**Kick-off: pallet shuttle for deep-lane stores**

The national emergency reserve agency is tendering for a battery-driven pallet shuttle. Its stores keep pallets in lanes up to 50 m deep, where trucks can't drive. The shuttle runs under a pallet, lifts it off the rails, carries it along the lane and sets it down. We expect to build 150 a year. Each comes with a short separate lane of two pallet places, because the agency accepts every machine under load and trains on it.

**Lane and pallets**
- Pallets weigh up to 1,500 kg. They are 1,200 mm across the lane and 800 or 1,000 mm along it, and stand on the rail tops.
- The racks fix 978 mm clear between the rails. They also fix the ledge that wheels run on: 75 mm wide, 129 mm below the rail tops.
- Loaded pallets sag up to 20 mm; the empty shuttle must pass under them.
- Nothing may hang lower than 260 mm below the rail tops.

**Performance**
- Lift a flat pallet at least 20 mm clear, in 4 s or less.
- Run at 0.8 m/s empty and 0.5 m/s laden, and stop short of stored pallets unaided.
- 48 V, to suit the agency's chargers, and 750 W drive power. One charge lasts an eight-hour shift, half of the running laden.
- The battery is changed by hand at the lane mouth: 25 kg at most.

**Handling and safety**
- At most 1,300 mm long overall and 300 kg without its lane. Fork trucks with forks up to 125 mm wide move it between lanes.
- Emergency stops to EN ISO 13850 within reach at both ends. A raised load stays up when power fails.
- Dry, dusty halls.

We are a sheet-metal and machine shop. We have no stamping presses or foundry, and two fitters for final assembly.

# The design

## What 1,500 kg does to a low machine

With the shuttle at about 250 kg, each of four wheels bears 1,750 × 9.81 / 4 = 4.3 kN. The lift raises the pallet and a lid of about 57 kg: 15.3 kN. At 1.5 % rolling resistance the laden shuttle needs 260 N to roll, and 260 + 1,750 × 0.5 = 1,135 N to start at 0.5 m/s².

## The stack under the pallet

Heights count from the belly. The rail tops are at 200 mm and the lowered deck, with its mats, at 173.5. That leaves 26.5 mm, so a 20 mm sag still passes. A 50 mm stroke then lifts a flat pallet 23.5 mm clear.

The wheels are 100 mm across and run on a ledge at 71 mm, so their tops stay at 171, under the deck. Guide rollers span 970 mm between webs 978 mm apart. The ledge is flat for 55 mm, which takes the tread's 47 mm running face and 4 mm of drift each way.

## Choices weighed

| Question | Option | Result |
|---|---|---|
| Wheels | four of 100 mm | chosen; 4.3 kN / (100 × 50) = 0.86 N/mm², which is high |
| | four of 125 mm on this ledge | tops at 196, only 4 mm under a flat pallet |
| | eight of 100 mm | half the load, but four more notches in the deck's edges |
| Lift | two crankshafts | chosen; they end at dead centre, where the load asks no torque |
| | four screw jacks | 15.3 kN × 12.5 mm/s at 35 % efficiency is 550 W; four screws and their cross-drives to keep in step |
| | hydraulic cylinders | 1,020 mm² of piston at 150 bar; an off-centre pallet needs a flow divider to stay level |
| Travel | one motor, through axle | chosen |
| | a motor for each driven wheel | two such gearmotors in line are 2 × 271 = 542 mm; the webs stand 476 mm apart |

## Fifty millimetres in half a turn

Cranks of 25 mm throw turn 180 degrees. The worst torque is 15.3 kN × 0.025 = 382 N·m, or about 428 with friction. The motor is limited to 1.7 N·m, so that the 216:1 gearbox gives its rated 330 N·m. An 11-to-16-tooth chain makes that 330 × 16/11 × 0.97 = 465 N·m at the cranks. The stroke takes 180 / 57 = 3.2 s. A 12B chain keeps the second shaft in step.

With the pallet centred, each cam follower bears 3.8 kN, 51 mm beyond the shaft's shoulder: 194 N·m on a 30 mm seat, or 73 MPa. The 40 mm journal under the lift sprocket's two keyways is weaker, at an estimated 88 MPa. Part-way up, the lift chain's 7.1 kN brings the rear shaft to √(467² + 418²) = 627 N·m at its bearing, or 100 MPa before torsion; its fatigue life must still be worked out. The follower's stud sits 25 mm from the shaft's axis, so only 25 − 15 − 8 = 2 mm of crank stands between the two bores. That is why the crank is 42CrMo4; the stress in that wall has yet to be calculated.

Four sleeves in bronze bushes guide the lid. Nothing electric rides on it, so no cable flexes.

## Driving and stopping

The second motor gives 2.4 × 15 × 18/16 × 0.91 = 37 N·m at the axle, which is 735 N at the rail; its peak is 2,210 N. Top speed is 0.93 m/s.

The drive wheels reach over their flange bearings, which cuts the overhang to 34 mm and the axle's bending to 146 N·m. The 35 mm axle still sags about 0.8 mm and cambers the wheels slightly.

I hold laden travel to 0.6 m/s. It then stops in 0.6² / (2 × 0.5) = 0.36 m. A tilted distance sensor at each end sees the next pallet's middle block from 1,790 to 770 mm; two short-range sensors take over down to 90 mm. Chassis buffers meet the end stops at any height of the lid.

## A frame that fills from above

Two 8 mm webs and two 8 mm side plates run the length, tied by bulkheads and end plates. Motors and battery lie between the webs, chains outside them. The webs are slotted from the top, so shafts and axle drop in whole. At 150 a year without stamping presses, flat laser-cut parts with tabs and slots suit the shop; folds are straight and turned parts start as bar.

| Pieces | Material | Process |
|---|---|---|
| Webs, side plates, bulkheads, corner arms | S355 | laser, welded, coated |
| Floor, end plates, fork guides | S235 | laser, some folded, welded |
| Lid | S355MC, 5 mm | laser, folded |
| Lid beams, aprons, gussets | S355 | laser, welded to the lid |
| Axle, lift shafts | 42CrMo4 | turned, keyways milled |
| Cranks | 42CrMo4 | milled, bored, broached |
| Wheel hubs / tyres | C45 / polyurethane | turned / cast on |
| Shelves, brackets, battery tray | S235, zinc plated | laser, folded |
| Hatch | aluminium 5052 | laser |
| Rails | S355, 5 mm | laser, folded, galvanised |
| Posts, rail heads, sole plates | S235 | laser, posts and heads folded |

## Bought parts and wiring

Motors with brakes, gearboxes, chains, bearings, battery, drives and sensors are catalogue items. Both motors are the same type, which halves the spares. Most power leads run along the right web and signals along the left. Four two-channel stop buttons act through a safety relay on the main contactor.

## Building and servicing it

Weld and coat the frame, then press in the bushes. Fit panels and controls, lift shafts, gearmotors, axle and wheels, then the chains. Jack screws slide the gearbox plates to tighten two chains; a slipper takes up the third. The lid goes on last. To remove it, pull four clips through plugged side holes and hoist. The battery plugs in as it is lowered through the hatch.

## Against the brief

| Target | Verdict |
|---|---|
| 1,500 kg | to be tested: by estimate a lid of S235 would start to yield at one spot from about 12 kN, against 14.7. Its sheet is therefore S355MC, which raises that to 12 × 355 / 235 = 18 kN. Before release the lid must be load-tested, and stiffened if it still yields |
| 978 mm lane, 75 mm ledge | met on nominal sizes: 970 mm over the rollers; at full drift the treads just stay on the ledge's flat, with nothing to spare for tolerances. Larger guide rollers must cut the drift, and the agency must tell us its ledges' bend radii |
| Pass a 20 mm sag | met: 26.5 mm free |
| 260 mm below rail tops | met: 231 mm, at the fork guides |
| 20 mm lift | to be tested: 23.5 mm, less the lid's sag under load |
| Lift in 4 s | to be tested: 3.2 s at full speed, plus ramps, with 465 N·m against about 428 |
| 0.8 and 0.5 m/s | met: 0.93 and 0.6 m/s |
| Stop short of pallets | to be tested |
| 48 V, 750 W | met: one 750 W motor works at a time; we must ask whether the chargers suit lithium iron phosphate |
| Eight hours | to be tested: 1,920 Wh × 0.85 / 8 = 204 W on hand, as it heads home at 15 % charge; about 95 W at the rail and 72 W of controls, before losses, starts and lifts, which need adding up first |
| Battery 25 kg | met: 19 kg |
| 1,300 mm long | met: 1,160 mm over the buffers |
| 300 kg | met on the estimate of 250 kg; to be weighed |
| 125 mm forks | met: guides about 132 mm wide inside |
| Stops, load held | load held: at dead centre it asks no torque, but can tip either way; part-way up the motor's brake must hold 382 / 314 = 1.2 N·m, so its rating must be specified, then tested; EN ISO 13850: two buttons at each end, to be tested |
| 50 m lanes | radio range to be tested |
| Dust | to be tested: the chains and guide bushes run open, and the lid has slits |
| Two places, pallets up to 1,000 mm long | met for length: 2.4 m of rail on six posts, and a deck 1,090 mm long; the 5 mm ledges' strength under 4.3 kN a wheel isn't shown and needs a calculation |
| 150 a year, two fitters | open: assembly hours per machine are still to be estimated |

Another weak spot is the tyres, loaded to 1.1 to 1.2 times what castor catalogues allow. That stays open: before release we need a tyre rated for 4.3 kN, or eight wheels. I also expect to replace tyres.

design.py (build123d, millimetres) builds the pieces and their assembly, and ends with product, the parts list, where each made piece names the folder of its shop programs. Its other words: bodies: what moves as one, the first standing still; joins: how the copies of a body hold; joints: a tree, each at 0 in the pose drawn; stops: copies that meet at the end of a range; couples: gears, screws, belts and cables; followers: pushed along until they touch; cables: drawn only; order: each copy with the way it comes from, and how far; show: about six seconds of the product at work; stands: false if it is held, hung or bolted down; mounted: what a wall, door or bench holds; carries: the load of its use; yearly: how many are made in a year; spec: the ratings, loads, sizes and flows of such a product; drives: what moves each axis; tools: tool points with their payload. Part 1 of 4:

FILE: design.py
"""Two-way pallet shuttle for 1,500 kg, standing at the mouth of a short lane.

x runs across the lane, y along it from the shuttle's middle. Heights count from the underside of the belly.
"""
import math

from build123d import *


# ---------------------------------------------------------------- main sizes
LENGTH, WIDTH, BELLY_WIDTH = 1100, 930, 804
RIDE = 177  # belly above the floor
AXLE_Y, AXLE_Z = 343, 121
WHEEL_D, TREAD_W, WHEEL_X = 100, 50, 454
WHEEL_W = TREAD_W + 1
WHEEL_IN = WHEEL_X - WHEEL_W / 2
THROW = 25  # of the lift cranks
STROKE = 2 * THROW
PAYLOAD_KG = 1500
CLEAR = {3: 3.4, 4: 4.5, 5: 5.5, 6: 6.6, 8: 9, 10: 11, 12: 12.5, 14: 15}  # clearance holes
LOCK_NUTS = {4: (7, 3.2, 5), 5: (8, 4.7, 6.2), 6: (10, 5.2, 7), 8: (13, 6.8, 9.2), 10: (16, 8.4, 11.4), 14: (21, 12.8, 17)}  # ISO 7040: across flats, hexagon, height
SUNK_HEAD = 2.24  # ISO 10642 head, in thread diameters
KEYS = {22: (6, 6, 3.5, 2.8), 25: (8, 7, 4, 3.3), 30: (8, 7, 4, 3.3), 32: (10, 8, 5, 3.3), 35: (10, 8, 5, 3.3), 40: (12, 8, 5, 3.3)}  # DIN 6885 by shaft: width, height, depth in shaft, in hub
SHORT_KEY, CRANK_KEY, PINION_KEY, LIFT_KEY = 25, 22, 50, 45
SLIDE_FIT, PRESS_FIT, BUSH_FIT = 0.02, 0.02, 0.045  # shaft in a keyed hub or a flange unit; N7 bearing seat, with shoulder and circlip; s7 bush in H7
SLOT_PLAY = 0.4  # of the welded tab-and-slot joints
LEAD_IN = 1

# ---------------------------------------------------------------- lid
LID_T, LID_BEND = 5, 5
LID_TOP, CHANNEL_TOP, SKIRT_Z = 172, 158, 136
CHANNEL_X, SLOPE = 231, 30
DECK_IN = CHANNEL_X + (LID_TOP - CHANNEL_TOP) / math.tan(math.radians(SLOPE))
APRON_T = 5
LID_Y = LENGTH / 2 - APRON_T
NOTCH_X, NOTCH_W, ARCH_R = 415, 70, 55  # clearance for the wheels
MARK_X, MARK_W = 451, 16  # centre mark in the left edge
SLIT_X, SLIT_Y, SLIT_L, SLIT_W = 190, 506, 42, 8
MAT_T, MAT_IN, MAT_OUT = 1.5, 258, 455
APRON_LOW, APRON_HIGH, APRON_CORNER, APRON_KNEE = 84, 107, 100, 358
TONGUE_X, TONGUE_Z = 47, 74
BAY_LEFT, BAY_RIGHT, BAY_RAMP = -166, 203, 26  # where the apron's edge steps up
GUSSET_X, GUSSET_L, GUSSET_Z, TAB_H = 222, 45, 116, 12
BUFFER_X, BUFFER_Z, BUFFER_D, BUFFER_L = 435, 145, 30, 30
PEEP_D = 14
PAD_Z, PAD_D, PAD_T, SPIGOT_D, SPIGOT_L = 88.5, 24, 5.5, 8, 4  # a knock on the tongue goes through this pad into the chassis
HATCH_W, HATCH_FRONT, HATCH_REAR, HATCH_T, HATCH_GAP = 414, -206, 330, 3, 1
FINGER_D, FINGER_Y = 30, -130
CUP_D, CUP_H, CUP_WALL = 46, 18, 2
TORQUE_HINGE_L = 40  # length along the pin
TORQUE_HINGE_W = 40  # width, open flat
TORQUE_HINGE_T = 5  # leaf thickness
TORQUE_HINGE_K = 11  # barrel diameter
TORQUE_HINGE_PIN = 5  # pin diameter
TORQUE_HINGE_HAND = 1  # 1 left: the fixed leaf at the left, seen from the front with the longer barrel at the bottom; -1 right
TORQUE_HINGE_SPLIT = 24.8  # length of the fixed leaf's barrel
TORQUE_HINGE_PX = 25  # screw pitch across the pin
TORQUE_HINGE_PY = 25  # screw pitch along the pin
TORQUE_HINGE_HOLE = 4.3  # screw hole
TORQUE_HINGE_SINK = 8.6  # countersink diameter
HINGE_X, HINGE_Y, HINGE_Z, HINGE_HOLES = 187, HATCH_REAR + HATCH_GAP / 2, CHANNEL_TOP + TORQUE_HINGE_K / 2, TORQUE_HINGE_PX
HATCH_SWING = 180 + 2 * math.degrees(math.atan((HINGE_Z - CHANNEL_TOP) / (LENGTH / 2 - HINGE_Y)))  # there the hinges close up, and it lies on the rear apron
REST_Y, REST_W, REST_L, FOOT_Y = HATCH_FRONT - 16, 42, 46, 27  # rests under the hatch's front corners
DECK_X, BEAM_T, BEAM_Z = 340, 20, 138  # beams under the decks
STRIP_L, STRIP_T, STRIP_HOLES = 100, 8, 80  # wear strips
GUIDE_Y, GUIDE_D, GUIDE_L, GUIDE_PLAY = 445, 25, 86, 0.2  # guide sleeves; they float on their screws and are clamped, once, where the bushes want them
SEAT_Z, SEAT_L = BEAM_Z + 2, 46  # their milled seats
E_GROOVE, E_SLOT, E_EDGE, E_CLIP_D, E_CLIP_T, E_GAP = 19, 1.8, 3.5, 37.6, 1.75, 15.9  # DIN 6799; with the four clips pulled, the lid is hoisted off by eye bolts in the buffers' holes
E_CLIP_Z = SEAT_Z - GUIDE_L + E_EDGE

# ---------------------------------------------------------------- chassis
PLATE_T, FRAME_T, FLOOR_T = 5, 8, 3
PLATE_Y = LENGTH / 2 - 12
BAY_Y = PLATE_Y - PLATE_T
SIDE_OUT = BELLY_WIDTH / 2
SIDE_IN = SIDE_OUT - FRAME_T
WEB_IN = 238
WEB_OUT = WEB_IN + FRAME_T
BULKHEAD_Y = 158
SIDE_TOP, FRAME_TOP, UNDER_BEAM, CROSS_Z = 163, 149, 132, 76
EAR_X, EAR_Z, SKID_Z, SKID = 482, 105, 82, 12
LOW_BUFFER_X, LOW_BUFFER_Z, LOW_BUFFER_D = 462, 104, 40  # buffers on the chassis, which meet the end stops at any height of the lid
LOW_BUFFER_L, BUFFER_STUD = BUFFER_L + LENGTH / 2 - PLATE_Y, 16
ARM_T, ARM_W, ARM_TOP = 20, 50, 133  # corner arms
BUSH_OD, BUSH_L, BUSH_FLANGE, BUSH_RIM = 32, 20, 39, 3.5
ROLLER_X, ROLLER_D, ROLLER_W = 460, 50, 15  # guide rollers, 4 mm off each rail's web
UPPER_WAY, RAIL_CELL_WAY = (484, 118, 40), (-110, 95)  # cable ways in the webs: y, z, diameter
LOWER_WAY, LOWER_WAY_X = (135, 25, 22), -214  # through a bulkhead, then through the left web beside the battery: the bulkhead stands between these leads and the chains
GEAR_Y = 185  # where leads run along the bulkheads
SIDE_WAY_X, POWER_WAY_X, WAY_Z, WAY_D = 361, 195, 36, 50  # cable ways in the bulkheads
CELL_WAY_D = 16
ACCESS_D = 44  # service holes in floor and side plates
FORK_W, FORK_DEPTH, FORK_FLARE, FORK_FRONT, FORK_STOP = 136, 30, 20, -420, 440  # guides for forks to 125 wide; their end stops keep the forks' heels off the panel
FORK_STRIP, FORK_PEEP_D, FORK_RAMP_L, FORK_RAMP_ANGLE = (100, 820, 10), 24, 16, 60  # rubber in the guides, behind a steel ramp
FORK_STRIP_Y = FORK_FRONT + 25 + FORK_STRIP[1] / 2

# ---------------------------------------------------------------- end faces
PANEL_HOLE = 22.3  # IEC 60947-5-1 panel devices
STOP_X, STOP_Z = 283, 70
CONTROL_Z, CONTROL_PITCH = 22, 50
CONTROL_X = [(k - 2.5) * CONTROL_PITCH for k in range(6)]
LAMP_STRIP_L, LAMP_STRIP_LOW, LAMP_STRIP_HIGH = 312, -2, 41
LAMP_STRIP_T = 10  # solid down to the plate, so that the necks over the lamps bear a knock
LAMP_HOLE, LAMP_NOTCH = 30, 21
GUARD_X, GUARD_L, GUARD_H, GUARD_T, GUARD_HOLE = -100, 114, 45, 15, 31
GUARD_SCREWS, STRIP_SCREW = [(-148, 31), (-52, 13)], (148, 31)
BUMPER_X, BUMPER_Z, BUMPER_L, BUMPER_H, BUMPER_T, BUMPER_HOLES = 285, 25, 216, 30, 25, 178
ANTENNA_X, ANTENNA_Z, ANTENNA_D, ANTENNA_FACE, ANTENNA_L = 152, 87.5, 80, 68, 42
SOCKET_X, SOCKET_Z = -229, 62
SOCKET_FLAT, SPANNER_WAY = 5.25, (55, 30)  # a flat keeps the socket from turning, and the left web is notched for its nut's spanner
SPARE_X, SPARE_Z, SPARE_D = 215, 34, 16  # a spare hole, nearly covered by the right bumper
RANGER_X, RANGER_W, RANGER_H, RANGER_L, RANGER_HOLES = -118, 75, 28, 45, 56
RANGER_LENS_D, RANGER_LENSES = 16, 34
DISPLAY_Z, DISPLAY_W, DISPLAY_H, DISPLAY_L, DISPLAY_HOLES = 60, 90, 22, 25, 70
LANE_CELL_X, LANE_CELL_Z = 429, 119  # screwed into the end plate until flush, 7 mm behind the apron, and locked by a nut
FORK_CELL_X, FORK_CELL_Y = 160, -340
RAIL_CELL_Y, RAIL_CELL_Z = 70, 129
CELL_L = 40
BRACKET_T = 4  # shelves, brackets and tray
BRACKET_X, BRACKET_SCREWS_Z, BRACKET_W, BRACKET_TOP = 200, (74, 108), 28, 132
SHELF_SCREW_X, SHELF_SCREW_Z, SHELF_TOP, SHELF_DEPTH, SHELF_TAB = 167.5, 30.5, 75, 66, 21
SHELF_STEP_X, SHELF_STEP = 70, 4  # room for the lift gearbox to slide
SHELF_UNIT_Y = 17  # the display's screws, behind the end plate
RANGER_SCREW_Y, RANGER_SINK = 32, 7
RANGER_TILT, RANGER_YAW = 8, 5  # the beam meets a stored pallet's middle block from 1,790 down to 770 mm ahead, twice the way that a laden shuttle needs to stop
RAMP_KNEE, RAMP_L, RAMP_SCREW_Y, RANGER_REACH = 50, 47, 9, 27  # the sensor's ramp: its bend behind the end plate, and sizes from that bend
# Two gap sensors at each end take over from the distance sensor. They look out under the raised apron, and meet the middle block from 820 to 260 and from 270 to 90 mm ahead
GAP_SENSOR, GAP_HOLES, GAP_HOLE_DEPTH = (13, 20, 32), 25.4, 16
GAP_AIMS = {"middle gap": (-1, 15, 131, 14), "near gap": (1, 12, 118, 38)}  # side of the bracket's wing, the face's distance along it and its height, tilt
GAP_X, GAP_Z, GAP_YAW, GAP_FOOT, GAP_SCREWS_X = -66, 113.5, 8, (54, 11), (-113, -93)  # the bracket's corner, its foot and its screws
GAP_WING, GAP_WINDOW = (11, 39, 93, 144), (38, 28, 130)  # the wing: from, to, low, high; the window in the end plate: wide, high, middle

# ---------------------------------------------------------------- junction board
BOARD_L, BOARD_W, BOARD_T, BOARD_X, BOARD_Y, STANDOFF_L = 176, 50, 1.6, 30, -496, 8
BOARD_HOLES, BOARD_ROW, PLUG_H = (166, 40), 15, 7.5
OUTER_PITCH, OUTER_ROW = 13, ["middle gap", "service", "near gap", "power", "mode", "fork left", "blue", "display", "red", "green", "amber", "fork right"]
INNER_ROW = {"stop left": -70, "lane left": -56.5, "pallet left": -44.5, "range": -31, "stop loop": -17, "trunk": 13, "pallet right": 42.5, "lane right": 54.5, "stop right": 69}
PLUGS = {**{name: ((k - 5.5) * OUTER_PITCH, -BOARD_ROW) for k, name in enumerate(OUTER_ROW)}, **{name: (x, BOARD_ROW) for name, x in INNER_ROW.items()}}

# ---------------------------------------------------------------- drives
CHAIN_08B = dict(pitch=12.7, roller=8.51, inside=7.75, over=14.5, plate=11.8, tooth=7.2, length=28)  # ISO 606
CHAIN_12B = dict(pitch=19.05, roller=12.07, inside=11.68, over=19.3, plate=16.1, tooth=11.1, length=35)
CHAIN_16B = dict(pitch=25.4, roller=15.88, inside=17.02, over=31.7, plate=21.08, tooth=16.2, length=36)
UCFL206 = dict(long=148, wide=80, bolts=117, flange=14, hub=31, middle=18, bore=30, ring=38.1, short=15.9, rim=39.7, grub=6, grub_at=5, pins=80, pin_drop=18)
UCFL208 = dict(long=175, wide=100, bolts=144, flange=15, hub=36, middle=21, bore=40, ring=49.2, short=19, rim=51.8, grub=8, grub_at=8, pins=100, pin_drop=22)
LIFT_UNIT_TILT = 25  # the lift's flange units stand aslant between bulkhead and gearbox plate, their outer ears down
PIN_D, PIN_L = 5, 24  # ISO 8752; two pins fix each flange unit's height and squareness
TRAVEL_BOX = dict(d=80, length=78, pilot=40, pcd=70, turn=45, screw=6, shaft=22, shaft_l=42, key=SHORT_KEY, pinion=28, ratio=15, way=-1, window=75)
LIFT_BOX = dict(d=115, length=131, pilot=70, pcd=100, turn=0, screw=10, shaft=32, shaft_l=63, key=PINION_KEY, pinion=40, ratio=216, way=1, window=106)
MOUNT_T, MOUNT_BACK, TENSION = 10, 70, 6  # each gearbox is screwed to a plate, which a jack screw slides along the left web to tighten the chain
TRAVEL_CLAMPS, LIFT_CLAMPS = [(-52, -31), (52, -31), (52, 31), (-52, 31)], [(-52, -55), (54, -55), (30, 65), (-52, 55)]  # the plates' bolts: the way they slide, and up
JACK_BLOCK, JACK_X, JACK_Z, JACK_GAP, JACK_L = (26, 10, 20), 6.5, 24, 4, 25  # a socket screw, JACK_X off the web; its key passes under the flange unit
JACK_LOCK_L = 8  # a brass-tipped set screw locks it from inboard
BOX_X = WEB_IN - MOUNT_T
ADAPTER_L, MOTOR_SIZE, MOTOR_PCD, MOTOR_PILOT, MOTOR_SHAFT = 33, 80, 90, 70, 19  # 80 mm servo flange
MOTOR_FLANGE, STATOR_L, BRAKE_L, ENCODER_L = 10, 100, 38, 22
INPUT_HUB, INPUT_SCREW_Z = 40, -16
AXLE_TEETH, TRAVEL_TEETH, SYNC_TEETH, LIFT_TEETH, PINION_TEETH, TRAVEL_LINKS, LIFT_LINKS, SYNC_LINKS = 18, 16, 18, 16, 11, 32, 26, 70
TRAVEL_BOX_Z, LIFT_BOX_Z, LIFT_Z, TRAVEL_CHAIN_X = 48, 73, 83, 265
HUB_X = WEB_OUT + 2  # where the sprockets' hubs begin
AXLE_D, AXLE_JOURNAL_D, SHAFT_BODY_D, SHAFT_D, JOURNAL_D = 35, UCFL206["bore"], 55, UCFL208["bore"], 25
AXLE_TAPER, SHAFT_TAPER = (390, 400), (171, 184)  # from the bar down to the journal, just short of the flange unit
HUB_D, HUB_FACE, HUB_RECESS, CROWN = 86, 44, 52, 0.4
HOUSING_ROOM, RING_ROOM = (80, 7.5), (48, 16.5)  # diameter and depth: a drive wheel reaches over its flange unit, whose middle is 34 mm from the tread's
RIM_GROOVES, RIM_GROOVE_W, RIM_GROOVE_D = [WHEEL_W / 2 + 8 * (k - 1.5) for k in range(4)], 3, HUB_D - 3  # they key the tyre to its hub
WHEEL_BEARING = (25, 52, 15, 33.6)  # 6205: bore, outside, width, inner ring
CLIP_GROOVE, CLIP_SLOT, CLIP_T = 55, 2.15, 2  # DIN 472
STUB_FLANGE, STUB_FLANGE_T, STUB_PCD, STUB_PILOT, STUB_PILOT_L, STUB_SHOULDER = 74, 10, 56, 30, 6, 33
END_HOLES = {8: (6.8, 17, 22), 10: (8.5, 22, 28)}  # in the ends of shafts, axle and stubs, by thread: core, depth of thread, depth drilled
CRANK_IN, CRANK_T, CRANK_HUB, CRANK_NOSE, CRANK_BOSS = 289, 28, 25, 16, 12
CRANK_SEAT_D, SEAT_FILLET, CRANK_CHAMFER, KEYWAY_LAND = 30, 2, 2.5, 5  # the bore's chamfer clears the shoulder's fillet; the keyway stops short of the fillet, and is open at the shaft's end
CRANK_BORE_L = CRANK_T + 0.5  # the bore ends under the boss, which stays whole round the follower's stud
KEEPER_D, KEEPER_T = 38, 6  # clamps a crank against its shaft's shoulder, 7 mm clear of the lid's beam
FOLLOWER_D, FOLLOWER_W, FOLLOWER_STUD, FOLLOWER_STUD_L, FOLLOWER_PLAIN = 35, 18, 16, 32.5, 15.5  # NUKR35
FOLLOWER_CROWN = 500  # radius; the laden shaft tilts a follower by 0.2 degrees at most
STUD_WAY_Z = LIFT_Z - 15  # with the cranks down, one hole in the side plate lets a driver at the follower's stud and, with the lid off, at the keeper's screw
CRANK_REACH = DECK_X - FOLLOWER_W / 2 - 0.8 - CRANK_IN  # over the boss, which passes under the wear strip
STUD_SEAT = FOLLOWER_PLAIN + 1  # bored H7 for the stud's plain shank; the thread lies behind it
STUD_CORE, STUD_TAPPED, STUD_DRILLED = 14.5, 35.5, 38  # the stud's hole is blind, with a flat floor, so that the crank bears on the shoulder all round
FLAG_X, FLAG_T, FLAG_HUB, FLAG_R, FLAG_W = 260, 15, 30, 55, 30
SWITCH_R, SWITCH, SWITCH_SHIFT = 46, (40, 26, 12), 17  # the switches are screwed on beside the shaft's slot
SWITCH_HOLES, SWITCH_HOLE_AT = 17.5, 12
SLIPPER_L, SLIPPER_W, SLIPPER_H, SLIPPER_HOLES, SLIPPER_SLEEVE, SLIPPER_RISE = 110, 45, 16, 50, 10, 40

# ---------------------------------------------------------------- supply and control
BATTERY_X, BATTERY = -20, (330, 288, 125)
TRAY_H, TRAY_PLAY = 70, 1.5
TRAY_HOLES, TRAY_HOLE_D = (90, 220), 7  # the tray is screwed to the floor through wide holes, and stands 4.5 mm clear of each bulkhead
INLET_Y, INLET_Z, INLET, INLET_HOLES = 60, 52, (40, 50, 56), 66
POLE_D, POLE_L, POLE_PITCH, DATA_POLE_D, DATA_POLE_PITCH = 8, 14, 16, 3, 11
PLUG_X, PLUG, PLUG_GAP, FUNNEL = 25, (18, 34, 18), 2, 3  # the plug, from the battery's side; its block stays off the socket, so that the tray bears the weight
FLOAT, FLOAT_BUSH, INLET_EAR = 2, 6, 3  # the socket floats each way by more than the battery's play in the tray
DRIVE_Y, DRIVE_Z, DRIVE, DRIVE_HOLES = 400, 52, (110, 78, 35), 122
FUSES_X, FUSES, CONTACTOR_X, CONTACTOR, SWITCHGEAR_Z, EAR = 85, (90, 70, 40), -40, (60, 60, 55), 48, 7
DIN_Z, DIN_L, DIN_HOLES, DIN_W, DIN_H = 68, 296, 280, 35, 7.5  # EN 60715 top-hat rail
MODULE_H, MODULE_DEPTH, TERMINAL_H, TERMINAL_ROW = 90, 64, 8, 32
HOLDER_W, HOLDER_H, HOLDER_BASE = 26, 48, 30
HOLDERS = [(-368, -345, 0), (-368, 345, 0), (203, -70, 0), (-160, -GEAR_Y, 90), (60, -GEAR_Y, 90), (-160, GEAR_Y + 7, 90), (5, 325, 103)]  # x, y, turn
RECEIVER, PLC, RELAY, CONVERTER = (-104, 36), (-30, 108), (44, 36), (94, 53)  # y, width

# ---------------------------------------------------------------- lane
RAIL_L = 2400
RAIL_T, RAIL_BEND, RAIL_WEB, RAIL_OUT, RAIL_TOP = 5, 7.5, 489, 552, 200
LEDGE_Z, RAIL_LIP, LIP_Z = AXLE_Z - WHEEL_D / 2, 414, 34
PARK = 3  # the shuttle waits so far off the end stop
LANE_Y = RAIL_L / 2 - LID_Y - PARK
RAIL_SCREW_Y, WEB_SCREW_Z, LIP_SCREW_Z = 36, 170, 47
RAIL_SLOT_W, RAIL_SLOT_LOW, RAIL_SLOT_HIGH, SLOW_MARK_Y = 50, 119, 182, 1012
STAND_T, SOLE_T = 6, 15
POST_X, POST_W, POST_TOP, POST_FOOT, POST_BOLTS, POST_BOLT_Z = 538, 174, 0, 76, 50, -18
FOOT_HOLES, FOOT_HOLE_Y, ANCHOR_Y, SOLE_L = 120, 48, 96, 116
HEAD_OUT, HEAD_LOW, HEAD_KNEE, HEAD_TAB = 657, -32, 2, 54
GUIDE_T, GUIDE_IN, GUIDE_OUT, GUIDE_STEP_X, GUIDE_STEP_Z = 5, 424, 665, 495, 153
GUIDE_LOW, GUIDE_JOG, GUIDE_KNEE, GUIDE_NOSE = 1, (53, 88), 164, BUFFER_L + APRON_T + GUIDE_T
GUIDE_CURL = 21  # the curl at its top is as short as the brake folds it
BACK_LOW, BACK_CORNER, BACK_HOLE = 60.3, 178, (502, 150)  # the plate that closes the guide behind
TIE_L, TIE_LOW, TIE_HIGH, TIE_SCREWS, TIE_SCREW_Z = 135, 94, 142, (90, 120), 125  # it takes the buffers' blow into the rail's web
GUIDE_SCREWS_X, GUIDE_SCREW_Z = (456, 639), 12
TRAVEL = RAIL_L - 2 * LID_Y


def pitch_radius(chain, teeth):
    return chain["pitch"] / 2 / math.sin(math.pi / teeth)


def centres(chain, first, second, links):
    """Distance between the axes at which a chain of so many links is taut."""
    spare = links - (first + second) / 2
    return chain["pitch"] / 4 * (spare + math.sqrt(spare ** 2 - 8 * ((first - second) / (2 * math.pi)) ** 2))


LIFT_Y = centres(CHAIN_12B, SYNC_TEETH, SYNC_TEETH, SYNC_LINKS) / 2
LIFT_BOX_Y = LIFT_Y + math.sqrt(centres(CHAIN_16B, LIFT_TEETH, PINION_TEETH, LIFT_LINKS) ** 2 - (LIFT_Z - LIFT_BOX_Z) ** 2)
TRAVEL_BOX_Y = -AXLE_Y - math.sqrt(centres(CHAIN_08B, AXLE_TEETH, TRAVEL_TEETH, TRAVEL_LINKS) ** 2 - (AXLE_Z - TRAVEL_BOX_Z) ** 2)
LIFT_CHAIN_X, SYNC_CHAIN_X = [HUB_X + chain["length"] - chain["tooth"] / 2 for chain in (CHAIN_16B, CHAIN_12B)]
TRAVEL_BOX |= dict(y=TRAVEL_BOX_Y, z=TRAVEL_BOX_Z, clamps=TRAVEL_CLAMPS, key_x=TRAVEL_CHAIN_X + (CHAIN_08B["tooth"] - TRAVEL_BOX["pinion"]) / 2)
LIFT_BOX |= dict(y=LIFT_BOX_Y, z=LIFT_BOX_Z, clamps=LIFT_CLAMPS, key_x=LIFT_CHAIN_X + (CHAIN_16B["tooth"] - LIFT_BOX["pinion"]) / 2)
BOXES = (TRAVEL_BOX, LIFT_BOX)
TRAVEL_KEY_X, LIFT_KEY_X = TRAVEL_CHAIN_X + (CHAIN_08B["length"] - CHAIN_08B["tooth"]) / 2, CRANK_IN - LIFT_KEY / 2 - 2.5
CRANK_KEY_X, WHEEL_KEY_X = CRANK_IN + KEYWAY_LAND + CRANK_KEY / 2, WHEEL_IN + (RING_ROOM[1] + HUB_FACE) / 2
AXLE_SHOULDER, AXLE_END, SHAFT_END = WHEEL_IN + RING_ROOM[1], WHEEL_IN + HUB_FACE - 0.2, CRANK_IN + CRANK_T - 0.5
STRIP_Z = LIFT_Z - THROW + FOLLOWER_D / 2
SLIPPER_Z = LIFT_Z - pitch_radius(CHAIN_12B, SYNC_TEETH) - CHAIN_12B["plate"] / 2 - SLIPPER_H / 2 - 0.1
SIDES = (-1, 1)
CORNERS = [(sx, sy) for sy in SIDES for sx in SIDES]
UP = (Align.CENTER, Align.CENTER, Align.MIN)
DOWN = (Align.CENTER, Align.CENTER, Align.MAX)


# ================================================================ sketching aids
def outline(*corners):
    """A face through the corners (u, v); a third number rounds that corner."""
    area = sum(a[0] * b[1] - b[0] * a[1] for a, b in zip(corners, corners[1:] + corners[:1]))
    corners = corners if area > 0 else corners[::-1]
    turns = []
    for before, corner, after in zip(corners[-1:] + corners[:-1], corners, corners[1:] + corners[:1]):
        point, radius = Vector(*corner[:2]), corner[2] if len(corner) > 2 else 0
        back, on = (Vector(*before[:2]) - point).normalized(), (Vector(*after[:2]) - point).normalized()
        half = math.acos(max(-1, back.dot(on))) / 2
        run = radius / math.tan(half)
        crown = point + (back + on).normalized() * (radius / math.sin(half) - radius) if radius else None
        turns.append((point + back * run, crown, point + on * run))
    edges = []
    for (start, crown, end), following in zip(turns, turns[1:] + turns[:1]):
        if crown is not None:
            edges.append(Edge.make_three_point_arc(start, crown, end))
        if (following[0] - end).length > 1e-6:
            edges.append(Edge.make_line(end, following[0]))
    return Face(Wire(edges))


def folded(thickness, radius, *points):
    """The section of a folded sheet that lies to the right of the line through the points."""
    points = [Vector(*p) for p in points]
    ways = [(b - a).normalized() for a, b in zip(points, points[1:])]
    near, far = [], []
    for point, before, after in zip(points, ways[:1] + ways, ways + ways[-1:]):
        turn = before.cross(after).Z
        shift = Vector(before.Y + after.Y, -before.X - after.X) * (thickness / (1 + before.dot(after)))
        bent = abs(turn) > 1e-9
        near.append((point.X, point.Y, bent * (radius + thickness * (turn < 0))))
        far.append((point.X + shift.X, point.Y + shift.Y, bent * (radius + thickness * (turn > 0))))
    return outline(*near, *far[::-1])


def both_sides(*corners):
    """The corners of a right half, followed by their mirror images."""
    return *corners, *[(-c[0], *c[1:]) for c in corners[::-1]]


def turned(section):
    """A round piece about z from its half section (diameter, z)."""
    with BuildPart() as piece:
        with BuildSketch(Plane.XZ):
            add(outline(*[(d / 2, *rest) for d, *rest in section]))
        revolve(axis=Axis.Z)
    return piece.part


def pair(distance, u=0, v=0):
    return [(u + s * distance / 2, v) for s in SIDES]


def bolt_circle(pcd, u=0, v=0, turn=45):
    return [(u + pcd / 2 * math.cos(angle), v + pcd / 2 * math.sin(angle)) for angle in (math.radians(turn + 90 * k) for k in range(4))]


def unit_pins(unit, y, z):
    return pair(unit["pins"], y, z - unit["pin_drop"])


def on_lift_units(places):
    """Places about a flange unit's axis, as they lie on a web at both lift shafts."""
    turned_places = [(s, Vector(*place).rotate(Axis.Z, -s * LIFT_UNIT_TILT)) for s in SIDES for place in places]
    return [(s * LIFT_Y + place.X, LIFT_Z + place.Y) for s, place in turned_places]


def beside_box(box, along, above):
    """A place on the left web, from a gearbox's axis the way that it slides."""
    return box["y"] + box["way"] * along, box["z"] + above


def jack_place(box):
    return beside_box(box, -MOUNT_BACK - JACK_GAP - JACK_BLOCK[1] / 2, JACK_Z - box["z"])


def holes(d, *places):
    with Locations(*places):
        Circle(d / 2, mode=Mode.SUBTRACT)


def hub_keyway(shaft):
    """The keyway of a hub, toward +x, in the open sketch."""
    width, _, _, depth = KEYS[shaft]
    Rectangle(shaft / 2 + depth, width, align=(Align.MIN, Align.CENTER), mode=Mode.SUBTRACT)


def shaft_keyway(shaft, length, z):
    """The cutter's body for a closed keyway on the +x side of a shaft along z."""
    width, _, depth, _ = KEYS[shaft]
    with BuildPart() as cutter:
        with BuildSketch(Plane.YZ.offset(shaft / 2 - depth)):
            with Locations((0, z)):
                SlotOverall(length, width, rotation=90)
        extrude(amount=depth + 1)
    return cutter.part


def end_hole(z, size=10):
    """Half section of the tapped hole in a shaft's end, from its mouth to the axis."""
    core, tapped, drilled = END_HOLES[size]
    return [(size + 1, z), (size, z - 0.5), (size, z - tapped), (core, z - tapped), (core, z - drilled), (0, z - drilled - round(0.18 * core, 1))]


# ================================================================ chassis weldment
TRAY_SCREWS = [(sx * TRAY_HOLES[0] / 2, sy * TRAY_HOLES[1] / 2) for sx, sy in CORNERS]
LIFT_UNIT_PINS = on_lift_units(unit_pins(UCFL208, 0, 0))
SWITCH_TAPS = [(SWITCH_SHIFT + SWITCH_HOLE_AT - LIFT_Y, LIFT_Z + s * SWITCH_R + t * SWITCH_HOLES / 2) for s in SIDES for t in SIDES]


def make_floor():
    with BuildPart() as floor:
        with BuildSketch():
            Rectangle(2 * SIDE_IN, 2 * BAY_Y)
            holes(ACCESS_D, *[(sx * DECK_X, sy * GUIDE_Y) for sx, sy in CORNERS])  # the guide sleeves go in from below
            holes(CLEAR[12], *pair(2 * FORK_CELL_X, v=FORK_CELL_Y))
            holes(TRAY_HOLE_D, *[(BATTERY_X + x, y) for x, y in TRAY_SCREWS])
        extrude(amount=FLOOR_T)
    return floor.part


def make_side_plate():
    with BuildPart() as plate:
        with BuildSketch(Plane.YZ):
            add(outline(*both_sides((BAY_Y, 0), (BAY_Y, UNDER_BEAM + SLOT_PLAY), (PLATE_Y, UNDER_BEAM + SLOT_PLAY), (PLATE_Y, SIDE_TOP, 3))))
            with Locations((-AXLE_Y, SIDE_TOP)):  # the axle drops in from above
                SlotCenterToCenter(2 * (SIDE_TOP - AXLE_Z), AXLE_D + 10, rotation=90, mode=Mode.SUBTRACT)
            holes(CLEAR[14], *pair(UCFL206["bolts"], -AXLE_Y, AXLE_Z))
            holes(PIN_D, *unit_pins(UCFL206, -AXLE_Y, AXLE_Z))
            holes(STUB_PILOT + 0.3, (AXLE_Y, AXLE_Z))
            holes(8, *bolt_circle(STUB_PCD, AXLE_Y, AXLE_Z))  # M8
            holes(ACCESS_D, *pair(2 * LIFT_Y, v=STUD_WAY_Z))
            holes(ACCESS_D, *pair(2 * GUIDE_Y, v=E_CLIP_Z))  # the lid's clips go in from the side
            holes(CELL_WAY_D, *pair(2 * UPPER_WAY[0], v=LANE_CELL_Z))
            holes(CLEAR[12], *pair(2 * RAIL_CELL_Y, v=RAIL_CELL_Z))
            with Locations(*pair(2 * GUIDE_Y, v=ARM_TOP - ARM_T / 2)):
                Rectangle(ARM_W + SLOT_PLAY, ARM_T + SLOT_PLAY, mode=Mode.SUBTRACT)
        extrude(amount=FRAME_T / 2, both=True)
    return plate.part


def web_blank():
    """What both webs share: seats of the lift bearings, cable ways, slots for the bulkheads, room for the axle."""
    with BuildSketch() as web:
        add(outline(*both_sides((BAY_Y, FLOOR_T), (BAY_Y, FRAME_TOP))))
        with Locations(*pair(2 * BULKHEAD_Y)):
            Rectangle(FRAME_T + SLOT_PLAY, 2 * CROSS_Z, mode=Mode.SUBTRACT)
        with Locations((-AXLE_Y, FRAME_TOP)):
            SlotCenterToCenter(2 * (FRAME_TOP - AXLE_Z), AXLE_D + 10, rotation=90, mode=Mode.SUBTRACT)
        with Locations(*pair(2 * LIFT_Y, v=FRAME_TOP)):  # the lift shafts drop in from above, and their flange units bridge the slots
            SlotCenterToCenter(2 * (FRAME_TOP - LIFT_Z), SHAFT_D + 4, rotation=90, mode=Mode.SUBTRACT)
        holes(SHAFT_D + 20, *pair(2 * LIFT_Y, v=LIFT_Z))  # room for the sprockets' keys
        holes(CLEAR[14], *on_lift_units(pair(UCFL208["bolts"])))
        holes(PIN_D, *LIFT_UNIT_PINS)
        holes(UPPER_WAY[2], *pair(2 * UPPER_WAY[0], v=UPPER_WAY[1]))
    return web.sketch


CLAMP_TAPS = [beside_box(box, *place) for box in BOXES for place in box["clamps"]]


def make_left_web():
    blank = web_blank()
    with BuildPart() as web:
        with BuildSketch(Plane.YZ):
            add(blank)
            for box in BOXES:
                with Locations(beside_box(box, TENSION / 2, 0)):  # the pinion passes through
                    SlotCenterToCenter(TENSION, box["window"], mode=Mode.SUBTRACT)
                with Locations(jack_place(box)):
                    Rectangle(JACK_BLOCK[1] + SLOT_PLAY, JACK_BLOCK[2] + SLOT_PLAY, mode=Mode.SUBTRACT)
            holes(8, *CLAMP_TAPS)  # M8
            holes(LOWER_WAY[2], *pair(2 * LOWER_WAY[0], v=LOWER_WAY[1]))
            holes(5, *pair(DIN_HOLES, v=DIN_Z))  # M5
            holes(3, *SWITCH_TAPS)  # M3
            with Locations((-BAY_Y, SOCKET_Z)):
                SlotOverall(2 * SPANNER_WAY[0], SPANNER_WAY[1], mode=Mode.SUBTRACT)
        extrude(amount=FRAME_T / 2, both=True)
    return web.part


def make_right_web():
    blank = web_blank()
    with BuildPart() as web:
        with BuildSketch(Plane.YZ):
            add(blank)
            for s in SIDES:
                holes(5, *pair(DRIVE_HOLES, s * DRIVE_Y, DRIVE_Z))  # M5
            holes(CELL_WAY_D, RAIL_CELL_WAY)
            with Locations(*pair(SLIPPER_HOLES, v=SLIPPER_Z + SLIPPER_RISE / 2)):  # the slipper is raised to take up the chain's slack
                SlotCenterToCenter(SLIPPER_RISE, CLEAR[6], rotation=90, mode=Mode.SUBTRACT)
        extrude(amount=FRAME_T / 2, both=True)
    return web.part


BULKHEAD_TAPS = pair(FUSES[0] + 2 * EAR, FUSES_X, SWITCHGEAR_Z) + pair(CONTACTOR[0] + 2 * EAR, CONTACTOR_X, SWITCHGEAR_Z)


def make_bulkhead():
    run = pitch_radius(CHAIN_12B, SYNC_TEETH)
    with BuildPart() as bulkhead:
        with BuildSketch(Plane.XZ):
            add(outline(*both_sides((SIDE_IN, FLOOR_T), (SIDE_IN, UNDER_BEAM), (WEB_IN + 2, UNDER_BEAM), (WEB_IN + 2, FRAME_TOP))))
            with Locations(*pair(WEB_IN + WEB_OUT, v=FRAME_TOP)):
                Rectangle(FRAME_T + SLOT_PLAY, 2 * (FRAME_TOP - CROSS_Z), mode=Mode.SUBTRACT)
            with Locations((SYNC_CHAIN_X, LIFT_Z - run + SLIPPER_RISE / 4), (SYNC_CHAIN_X, LIFT_Z + run + SLIPPER_RISE / 8)):  # both runs of the chain, wherever the slipper stands
                RectangleRounded(34, SLIPPER_RISE + 12, 5, mode=Mode.SUBTRACT)
            holes(WAY_D, (-SIDE_WAY_X, WAY_Z), (POWER_WAY_X, WAY_Z))
            holes(LOWER_WAY[2], (LOWER_WAY_X, LOWER_WAY[1]))
            holes(5, *BULKHEAD_TAPS)  # M5
        extrude(amount=FRAME_T / 2, both=True)
    return bulkhead.part


def end_blank():
    """What both end plates share: stop buttons, bumpers, distance and gap sensors,"""
    with BuildSketch() as end:
        add(outline(*both_sides((SIDE_OUT, 0, 4), (SIDE_OUT, EAR_Z, 3), (LOW_BUFFER_X - 26, EAR_Z, 6), (LOW_BUFFER_X - SKID, SKID_Z, 6), (EAR_X - SKID, SKID_Z, 6), (EAR_X, SKID_Z + SKID, 6),
                                (EAR_X, UNDER_BEAM - ARM_T, 6), (LOW_BUFFER_X + ARM_T / 2 + 2, UNDER_BEAM, 2), (DECK_X - 20, UNDER_BEAM, 5), (DECK_X - 37, FRAME_TOP, 5))))
        holes(CLEAR[8], *pair(2 * LOW_BUFFER_X, v=LOW_BUFFER_Z))
        with Locations(*pair(2 * GUSSET_X, v=FRAME_TOP)):  # room for the lid's gussets
            RectangleRounded(14, 2 * (FRAME_TOP - GUSSET_Z + 4), 4, mode=Mode.SUBTRACT)
        with Locations((RANGER_X, SHELF_TOP + RANGER_H / 2 - 1)):
            RectangleRounded(RANGER_W + 3, RANGER_H + 6, 3, mode=Mode.SUBTRACT)
        with Locations((GAP_X - BRACKET_T / 2, GAP_WINDOW[2])):
            RectangleRounded(*GAP_WINDOW[:2], 3, mode=Mode.SUBTRACT)
        holes(CLEAR[4], *[(x, GAP_Z) for x in GAP_SCREWS_X])
        holes(PANEL_HOLE, *pair(2 * STOP_X, v=STOP_Z))
        holes(12, *pair(2 * LANE_CELL_X, v=LANE_CELL_Z))  # M12 x 1
        holes(CLEAR[4], *pair(2 * SHELF_SCREW_X, v=SHELF_SCREW_Z), *[(s * BRACKET_X, z) for s in SIDES for z in BRACKET_SCREWS_Z])
        for s in SIDES:
            holes(CLEAR[8], *pair(BUMPER_HOLES, s * BUMPER_X, BUMPER_Z))
    return end.sketch


def make_front_plate():
    blank = end_blank()
    with BuildPart() as plate:
        with BuildSketch(Plane.XZ):
            add(blank)
            holes(PANEL_HOLE, *[(x, CONTROL_Z) for x in CONTROL_X])
            holes(4, *GUARD_SCREWS, STRIP_SCREW)  # M4
            holes(CLEAR[12], (ANTENNA_X, ANTENNA_Z), (SOCKET_X, SOCKET_Z))
            with Locations((SOCKET_X, SOCKET_Z + SOCKET_FLAT + 0.25)):
                Rectangle(CLEAR[12], 2, align=(Align.CENTER, Align.MIN))
            holes(SPARE_D, (SPARE_X, SPARE_Z))
            with Locations((0, DISPLAY_Z)):
                RectangleRounded(DISPLAY_W, DISPLAY_H, 1, mode=Mode.SUBTRACT)
        extrude(amount=-PLATE_T)
    return plate.part


def make_rear_plate():
    blank = end_blank()
    with BuildPart() as plate:
        with BuildSketch(Plane.XZ):
            add(blank)
        extrude(amount=-PLATE_T)
    return plate.part


def make_corner_arm():
    """Passes through the side plate: guide bush inboard, at its origin, and guide roller outboard."""
    reach = ROLLER_X - DECK_X
    with BuildPart() as arm:
        with BuildSketch():
            add(outline((-ARM_W / 2, -ARM_W / 2, 12), (reach + 17, -ARM_W / 2, 4), (reach + 17, ARM_W / 2, 4), (-ARM_W / 2, ARM_W / 2, 12)))
            holes(10, (reach, 0))  # M10
        extrude(amount=-ARM_T)
        CounterSinkHole(BUSH_OD / 2, BUSH_OD / 2 + 0.5, counter_sink_angle=90)
    return arm.part


def make_buffer_strut():
    """Carries a chassis buffer's blow from the ear into the corner arm, over the guide roller; its origin is the buffer's axis."""
    span, top, arm = BAY_Y - GUIDE_Y - ARM_W / 2, UNDER_BEAM - LOW_BUFFER_Z, ARM_TOP - ARM_T - LOW_BUFFER_Z
    with BuildPart() as strut:
        with BuildSketch(Plane.YZ):
            add(outline((0, -14), (24, -14, 10), (span - 9, arm, 10), (span, arm), (span, top), (0, top)))
        extrude(amount=ARM_T / 2, both=True)
        with Locations(Rot(-90, 0, 0)):
            Cylinder(4, BUFFER_STUD, align=UP, mode=Mode.SUBTRACT)  # M8
            Cylinder(3.4, BUFFER_STUD + 4, align=UP, mode=Mode.SUBTRACT)
    return strut.part


def make_jack_block():
    """Stands in a slot of the left web and is welded from outside; its origin is the screw's axis."""
    with BuildPart() as block:
        with Locations((-JACK_X - FRAME_T, 0, 0)):
            Box(*JACK_BLOCK, align=(Align.MIN, Align.CENTER, Align.CENTER))
        with Locations(Rot(90, 0, 0)):
            Cylinder(3, JACK_BLOCK[1], mode=Mode.SUBTRACT)  # M6
        with Locations(radial(0, 0)):
            Cylinder(2.1, JACK_BLOCK[0], align=UP, mode=Mode.SUBTRACT)
        with Locations(radial(0, 3)):
            Cylinder(2.5, JACK_BLOCK[0], align=UP, mode=Mode.SUBTRACT)  # M5
    return block.part

def make_fork_guide():
    """A channel under the floor with flared sides, shut at its far end."""
    half, corner = FORK_W / 2, 2 * FLOOR_T + 2
    rim = half + FORK_DEPTH * math.tan(math.radians(FORK_FLARE))
    with BuildPart() as guide:
        with BuildSketch(Plane.XZ.offset(-FORK_FRONT)):
            add(folded(FLOOR_T, FLOOR_T, (-rim, -FORK_DEPTH), (-half, 0), (half, 0), (rim, -FORK_DEPTH)))
        extrude(amount=FORK_FRONT - FORK_STOP + corner)
        with BuildSketch(Plane.YZ):
            add(folded(FLOOR_T, FLOOR_T, (FORK_STOP - corner, 0), (FORK_STOP, 0), (FORK_STOP, -FORK_DEPTH)))
        extrude(amount=half - corner, both=True)
        with Locations((0, FORK_CELL_Y)):
            Hole(FORK_PEEP_D / 2, FLOOR_T)
    return guide.part


def make_fork_ramp():
    """Leads a fork's tip over the rubber's edge."""
    wide, _, high = FORK_STRIP
    run = high * math.tan(math.radians(FORK_RAMP_ANGLE))
    with BuildPart() as ramp:
        with BuildSketch(Plane.YZ):
            add(outline((-FORK_RAMP_L - run / 2, 0), (0, 0), (0, -high), (run / 2 - FORK_RAMP_L, -high)))
        extrude(amount=wide / 2, both=True)
    return ramp.part


# ================================================================ lid weldment
LID_XZ, LID_YZ = [Plane((0, 0, -LID_TOP), plane.x_dir, plane.z_dir) for plane in (Plane.XZ, Plane.YZ)]  # the lid's pieces have their origin at the height of the decks


def make_lid():
    skirt = LID_TOP - LID_T - LID_BEND - 1  # where the skirt is flat
    with BuildPart() as lid:
        with BuildSketch(LID_XZ):
            add(folded(LID_T, LID_BEND, (-WIDTH / 2, SKIRT_Z), (-WIDTH / 2, LID_TOP), (-DECK_IN, LID_TOP), (-CHANNEL_X, CHANNEL_TOP),
                       (CHANNEL_X, CHANNEL_TOP), (DECK_IN, LID_TOP), (WIDTH / 2, LID_TOP), (WIDTH / 2, SKIRT_Z)))
        extrude(amount=LID_Y, both=True)
        with BuildSketch():
            with Locations((0, (HATCH_FRONT + HATCH_REAR) / 2)):
                RectangleRounded(HATCH_W + 2 * HATCH_GAP, HATCH_REAR - HATCH_FRONT + 2 * HATCH_GAP, 4)
            with Locations(*[(sx * SLIT_X, sy * SLIT_Y) for sx, sy in CORNERS]):
                RectangleRounded(SLIT_L, SLIT_W, 1)
            with Locations(*[(sx * WIDTH / 2, sy * AXLE_Y) for sx, sy in CORNERS]):
                RectangleRounded(WIDTH - 2 * NOTCH_X, NOTCH_W, 4)
            for y, screw in ((REST_Y, 5), (HINGE_Y + HINGE_HOLES / 2, 4)):
                with Locations(*[p for s in SIDES for p in pair(HINGE_HOLES, s * HINGE_X, y)]):
                    Circle(CLEAR[screw] / 2)
        extrude(amount=SKIRT_Z - LID_TOP, mode=Mode.SUBTRACT)
        with Locations((-WIDTH / 2, 0, 0)):
            Box(WIDTH - 2 * MARK_X, MARK_W, 2 * (LID_TOP - skirt + 2), mode=Mode.SUBTRACT)
        with BuildSketch(*[LID_YZ.offset(s * WIDTH / 2) for s in SIDES]):  # wheel arches
            with Locations(*pair(2 * AXLE_Y, v=AXLE_Z)):
                Circle(ARCH_R)
            Rectangle(LENGTH, 2 * skirt, mode=Mode.INTERSECT)
        extrude(amount=LID_T, both=True, mode=Mode.SUBTRACT)
    return lid.part


def make_apron():
    side = WIDTH / 2
    with BuildPart() as apron:
        with BuildSketch(LID_XZ):
            add(outline(*both_sides((APRON_KNEE, APRON_LOW, 150), (side, APRON_CORNER), (side, LID_TOP, 8), (DECK_IN, LID_TOP, 10), (CHANNEL_X, CHANNEL_TOP, 5)),
                        (BAY_LEFT - BAY_RAMP, APRON_LOW, 6), (BAY_LEFT, APRON_HIGH, 8), (-TONGUE_X, APRON_HIGH, 10), (-TONGUE_X, TONGUE_Z, 4),
                        (TONGUE_X, TONGUE_Z, 4), (TONGUE_X, APRON_HIGH, 10), (BAY_RIGHT, APRON_HIGH, 8), (BAY_RIGHT + BAY_RAMP, APRON_LOW, 6)))
            holes(42, *pair(2 * STOP_X, v=STOP_Z))  # scallops, open downward so that the lid can rise
            holes(ANTENNA_D + 4, (ANTENNA_X, ANTENNA_Z))
            with Locations(*pair(2 * LOW_BUFFER_X, v=APRON_LOW)):  # round the chassis buffers
                SlotCenterToCenter(2 * (LOW_BUFFER_Z - APRON_LOW), LOW_BUFFER_D + 4, rotation=90, mode=Mode.SUBTRACT)
            holes(PEEP_D, *pair(2 * LANE_CELL_X, v=LANE_CELL_Z))
            holes(CLEAR[8], *pair(2 * BUFFER_X, v=BUFFER_Z))
            holes(SPIGOT_D + SLOT_PLAY, (0, PAD_Z))
            with Locations(*pair(2 * GUSSET_X, v=GUSSET_Z + TAB_H / 2)):
                Rectangle(APRON_T + SLOT_PLAY, TAB_H + SLOT_PLAY, mode=Mode.SUBTRACT)
        extrude(amount=-APRON_T)
    return apron.part


def make_gusset():
    """Braces the apron against the lid; its tab shows in the apron's face."""
    high = CHANNEL_TOP - LID_T - GUSSET_Z
    with BuildPart() as gusset:
        with BuildSketch(Plane.YZ):
            add(outline((0.6 - APRON_T, 0), (12, 0, 5), (GUSSET_L, high - 10, 5), (GUSSET_L, high), (0, high), (0, TAB_H), (0.6 - APRON_T, TAB_H)))
        extrude(amount=APRON_T / 2, both=True)
    return gusset.part


BEAM_TAPS = [(s * GUIDE_Y, SEAT_Z, 10, 18) for s in SIDES] + [(s * LIFT_Y + t * STRIP_HOLES / 2, STRIP_Z + STRIP_T, 6, 12) for s in SIDES for t in SIDES]  # y, z, thread, depth


def beam_blank():
    lug, foot = STRIP_L / 2, STRIP_Z + STRIP_T
    with BuildPart() as beam:
        with BuildSketch(LID_YZ):
            add(outline(*both_sides((LIFT_Y - lug - 20, BEAM_Z, 12), (LIFT_Y - lug, foot), (LIFT_Y + lug, foot), (LIFT_Y + lug + 14, BEAM_Z, 12), (LID_Y, BEAM_Z), (LID_Y, LID_TOP - LID_T))))
            holes(AXLE_D + 6, *pair(2 * AXLE_Y, v=AXLE_Z))
        extrude(amount=BEAM_T / 2, both=True)
    return beam.part


def make_deck_beam():
    blank = beam_blank()
    with BuildPart() as beam:
        add(blank)
        with Locations(*[(0, s * GUIDE_Y, SEAT_Z - LID_TOP) for s in SIDES]):
            Box(BEAM_T, SEAT_L, SEAT_Z - BEAM_Z, align=DOWN, mode=Mode.SUBTRACT)
        for y, z, thread, depth in BEAM_TAPS:
            with Locations((0, y, z - LID_TOP)):
                Cylinder(thread / 2, depth, align=UP, mode=Mode.SUBTRACT)
                Cylinder({6: 5, 10: 8.5}[thread] / 2, depth + 4, align=UP, mode=Mode.SUBTRACT)
    return beam.part


# ================================================================ on the lid
def make_mat(marked=False):
    """The right-hand mat, about the middle of its inner edge."""
    width = MAT_OUT - MAT_IN
    with BuildPart() as mat:
        with BuildSketch():
            Rectangle(width, 2 * LID_Y, align=(Align.MIN, Align.CENTER))
            with Locations((width, -AXLE_Y), (width, AXLE_Y)):
                RectangleRounded(2 * (MAT_OUT - NOTCH_X), NOTCH_W, 4, mode=Mode.SUBTRACT)
            if marked:
                with Locations((width, 0)):
                    Rectangle(2 * (MAT_OUT - MARK_X), MARK_W, mode=Mode.SUBTRACT)
        extrude(amount=MAT_T)
    return mat.part


def make_right_mat():
    return make_mat()


def make_left_mat():
    return make_mat(marked=True)


def make_hatch():
    """About the middle of its top face's rear edge."""
    with BuildPart() as hatch:
        with BuildSketch():
            RectangleRounded(HATCH_W, HATCH_REAR - HATCH_FRONT, 3, align=(Align.CENTER, Align.MAX))
            holes(FINGER_D, (0, FINGER_Y - HATCH_REAR))
            for s in SIDES:
                holes(CLEAR[4], *pair(HINGE_HOLES, s * HINGE_X, (HATCH_GAP - HINGE_HOLES) / 2))
        extrude(amount=-HATCH_T)
    return hatch.part


def make_finger_cup():
    """Under the hatch's hole: a fingertip hooks behind the rim and reaches nothing else."""
    body, room = CUP_D - 2 * CUP_WALL, CUP_D - 4 * CUP_WALL
    return turned([(0, -CUP_H), (body, -CUP_H, 6), (body, -CUP_WALL), (CUP_D, -CUP_WALL), (CUP_D, 0), (room, 0), (room, CUP_WALL - CUP_H, 4), (0, CUP_WALL - CUP_H)])


def make_hatch_rest():
    with BuildPart() as rest:
        with BuildSketch():
            with Locations((0, REST_L / 2 - 9)):
                RectangleRounded(REST_W, REST_L, 5)
            holes(5, *pair(HINGE_HOLES))  # M5
        extrude(amount=-LID_T)
    return rest.part


def make_wear_strip():
    with BuildPart() as strip:
        Box(BEAM_T, STRIP_L, STRIP_T, align=DOWN)
        with Locations((0, -STRIP_HOLES / 2), (0, STRIP_HOLES / 2)):
            CounterSinkHole(CLEAR[6] / 2, SUNK_HEAD * 6 / 2, counter_sink_angle=90)
    return strip.part


SLEEVE_D = GUIDE_D - GUIDE_PLAY
GUIDE_SECTION = [(CLEAR[10], 0), (SLEEVE_D - 4, 0), (SLEEVE_D, 2), (SLEEVE_D, GUIDE_L - 0.5), (SLEEVE_D - 1, GUIDE_L), (CLEAR[10], GUIDE_L)]
PAD_SECTION = [(5, -SPIGOT_L), (SPIGOT_D - 1, -SPIGOT_L), (SPIGOT_D, 0.5 - SPIGOT_L), (SPIGOT_D, 0), (PAD_D, 0), (PAD_D, PAD_T - 1.5), (PAD_D - 3, PAD_T), (5, PAD_T)]  # M5


def grooved(blank, outside, floor, width, *starts):
    with BuildPart() as piece:
        add(blank)
        with BuildSketch(*[Plane.XY.offset(z) for z in starts]):
            Circle(outside / 2 + 1)
            holes(floor, (0, 0))
        extrude(amount=width, mode=Mode.SUBTRACT)
    return piece.part


def make_guide_sleeve():
    return grooved(turned(GUIDE_SECTION), GUIDE_D, E_GROOVE, E_SLOT, E_EDGE)


def make_rubbing_pad():
    return turned(PAD_SECTION)


# ================================================================ travel drive
def shaft_outside(bar, taper, journal, shoulder, seat, end, fillet=0):
    """Half section from the bar outward: taper, journal, and the seat of a wheel or crank."""
    journal, seat = journal - SLIDE_FIT, seat - SLIDE_FIT
    return [(bar, taper[0]), (journal, taper[1]), (journal, shoulder - LEAD_IN / 2), (journal - LEAD_IN, shoulder), (seat, shoulder, fillet), (seat, end - LEAD_IN), (seat - 2 * LEAD_IN, end)]


def both_ends(half):
    return half + [(d, -z, *fillet) for d, z, *fillet in half[::-1]]


AXLE_OUTSIDE = shaft_outside(AXLE_D, AXLE_TAPER, AXLE_JOURNAL_D, AXLE_SHOULDER, JOURNAL_D, AXLE_END)
AXLE_KEYWAYS = [(JOURNAL_D, SHORT_KEY, -WHEEL_KEY_X), (AXLE_D, SHORT_KEY, TRAVEL_KEY_X), (JOURNAL_D, SHORT_KEY, WHEEL_KEY_X)]  # shaft, length, place


def make_drive_axle():
    half = AXLE_OUTSIDE + end_hole(AXLE_END)
    bar, cutters = turned(both_ends(half)), [shaft_keyway(*keyway) for keyway in AXLE_KEYWAYS]
    with BuildPart() as axle:
        add(bar)
        add(cutters, mode=Mode.SUBTRACT)
    return axle.part


HUB_OUTSIDE = [(HUB_D - 1, 0), (HUB_D, 0.5), (HUB_D, WHEEL_W - 0.5), (HUB_D - 1, WHEEL_W)]
DRIVE_HUB_INSIDE = [(HUB_RECESS + 2, WHEEL_W), (HUB_RECESS, WHEEL_W - LEAD_IN), (HUB_RECESS, HUB_FACE), (JOURNAL_D, HUB_FACE), (JOURNAL_D, RING_ROOM[1] + 0.6), (JOURNAL_D + 1.2, RING_ROOM[1]),
                    RING_ROOM, (RING_ROOM[0], HOUSING_ROOM[1]), HOUSING_ROOM, (HOUSING_ROOM[0], 0.5), (HOUSING_ROOM[0] + 1, 0)]
HUB_SEAT, HUB_SHOULDER, HUB_THROAT = WHEEL_BEARING[1] - PRESS_FIT, HUB_FACE - 2 * WHEEL_BEARING[2], 45
IDLER_HUB_INSIDE = [(HUB_SEAT + 2, WHEEL_W), (HUB_SEAT, WHEEL_W - LEAD_IN), (HUB_SEAT, HUB_SHOULDER), (HUB_THROAT, HUB_SHOULDER), (HUB_THROAT, 0)]


def hub_blank(inside):
    return grooved(turned(HUB_OUTSIDE + inside), HUB_D, RIM_GROOVE_D, RIM_GROOVE_W, *[z - RIM_GROOVE_W / 2 for z in RIM_GROOVES])


def make_drive_hub():
    blank = hub_blank(DRIVE_HUB_INSIDE)
    with BuildPart() as hub:
        add(blank)
        Box(JOURNAL_D / 2 + KEYS[JOURNAL_D][3], KEYS[JOURNAL_D][0], WHEEL_W, align=(Align.MIN, Align.CENTER, Align.MIN), mode=Mode.SUBTRACT)
    return hub.part


def make_idler_hub():
    blank = hub_blank(IDLER_HUB_INSIDE)
    with BuildPart() as hub:
        add(blank)
        with Locations((0, 0, HUB_FACE)):
            Cylinder(CLIP_GROOVE / 2, CLIP_SLOT, align=UP, mode=Mode.SUBTRACT)
    return hub.part


def make_tyre():
    """Keyed into the hub's grooves; its crown is its draft."""
    edge, half = WHEEL_D - 2 * CROWN, RIM_GROOVE_W / 2
    ribs = [corner for z in RIM_GROOVES[::-1] for corner in ((HUB_D, z + half), (RIM_GROOVE_D, z + half), (RIM_GROOVE_D, z - half), (HUB_D, z - half))]
    return turned([(HUB_D, 0.5), (edge, 0.5, 1.5), (WHEEL_D, WHEEL_W / 2), (edge, WHEEL_W - 0.5, 1.5), (HUB_D, WHEEL_W - 0.5), *ribs])


STUB_SEAT, STUB_END = WHEEL_IN - SIDE_OUT + HUB_SHOULDER, AXLE_END - SIDE_OUT
STUB_BACK = [(STUB_PILOT - 2 * LEAD_IN, -STUB_PILOT_L), (STUB_PILOT, LEAD_IN - STUB_PILOT_L), (STUB_PILOT, 0), (STUB_FLANGE - 1, 0), (STUB_FLANGE, 0.5)]
STUB_FRONT = [(STUB_FLANGE, STUB_FLANGE_T - 0.5), (STUB_FLANGE - 1, STUB_FLANGE_T), (STUB_SHOULDER, STUB_FLANGE_T), (STUB_SHOULDER, STUB_SEAT),
              (JOURNAL_D, STUB_SEAT), (JOURNAL_D, STUB_END - LEAD_IN), (JOURNAL_D - 2 * LEAD_IN, STUB_END)]


def make_idler_stub():
    blank = turned([(0, -STUB_PILOT_L)] + STUB_BACK + STUB_FRONT + end_hole(STUB_END))
    with BuildPart() as stub:
        add(blank)
        with Locations(*bolt_circle(STUB_PCD)):
            Cylinder(CLEAR[8] / 2, STUB_FLANGE_T, align=UP, mode=Mode.SUBTRACT)
    return stub.part


# ================================================================ lift drive
SHAFT_OUTSIDE = shaft_outside(SHAFT_BODY_D, SHAFT_TAPER, SHAFT_D, CRANK_IN, CRANK_SEAT_D, SHAFT_END, SEAT_FILLET)
OPEN_KEYWAY = SHAFT_END - CRANK_IN - KEYWAY_LAND + KEYS[CRANK_SEAT_D][0] / 2  # its outer round lies beyond the end of the shaft
OPEN_KEYWAY_X = CRANK_IN + KEYWAY_LAND + OPEN_KEYWAY / 2
SHAFT_KEYWAYS = [(CRANK_SEAT_D, OPEN_KEYWAY, -OPEN_KEYWAY_X), (SHAFT_D, LIFT_KEY, -LIFT_KEY_X), (SHAFT_D, LIFT_KEY, LIFT_KEY_X), (CRANK_SEAT_D, OPEN_KEYWAY, OPEN_KEYWAY_X)]
OPPOSITE_KEYWAYS = [(SHAFT_D, LIFT_KEY, -LIFT_KEY_X)]  # the lift sprocket has two keys


def make_lift_shaft():
    half = SHAFT_OUTSIDE + end_hole(SHAFT_END, 8)
    bar = turned(both_ends(half))
    cutters = [shaft_keyway(*keyway) for keyway in SHAFT_KEYWAYS] + [Rot(0, 0, 180) * shaft_keyway(*keyway) for keyway in OPPOSITE_KEYWAYS]
    with BuildPart() as shaft:
        add(bar)
        add(cutters, mode=Mode.SUBTRACT)
    return shaft.part


def lobe(hub, nose, distance):
    """Two circles, the second on -x, and the tangents between them, in the open sketch."""
    cos = (hub - nose) / distance
    sin = math.sqrt(1 - cos ** 2)
    Circle(hub)
    with Locations((-distance, 0)):
        Circle(nose)
    add(outline((-hub * cos, hub * sin), (-distance - nose * cos, nose * sin), (-distance - nose * cos, -nose * sin), (-hub * cos, -hub * sin)))


def make_crank():
    with BuildPart() as crank:
        with BuildSketch():
            lobe(CRANK_HUB, CRANK_NOSE, THROW)
            hub_keyway(CRANK_SEAT_D)
        extrude(amount=CRANK_T)
        with Locations((-THROW, 0)):
            Cylinder(CRANK_BOSS, CRANK_REACH, align=UP)
        with Locations((-THROW, 0, CRANK_REACH)):
            Cylinder(FOLLOWER_STUD / 2, STUD_TAPPED, align=DOWN, mode=Mode.SUBTRACT)  # the stud's seat, and M16 x 1.5 behind it
            Cylinder(STUD_CORE / 2, STUD_DRILLED, align=DOWN, mode=Mode.SUBTRACT)
        Cylinder(CRANK_SEAT_D / 2, CRANK_BORE_L, align=UP, mode=Mode.SUBTRACT)
        Cone(CRANK_SEAT_D / 2 + CRANK_CHAMFER, CRANK_SEAT_D / 2, CRANK_CHAMFER, align=UP, mode=Mode.SUBTRACT)
    return crank.part


def make_crank_keeper():
    """Its flat lies against the crank's boss, so it can't turn its screw loose; it also shuts the key in."""
    with BuildPart() as keeper:
        with BuildSketch():
            Circle(KEEPER_D / 2)
            with Locations((CRANK_BOSS - THROW + 0.3, 0)):
                Rectangle(KEEPER_D, KEEPER_D, align=(Align.MAX, Align.CENTER), mode=Mode.SUBTRACT)
        extrude(amount=KEEPER_T)
        with Locations((0, 0, KEEPER_T)):
            CounterSinkHole(CLEAR[8] / 2, SUNK_HEAD * 8 / 2, counter_sink_angle=90)
    return keeper.part
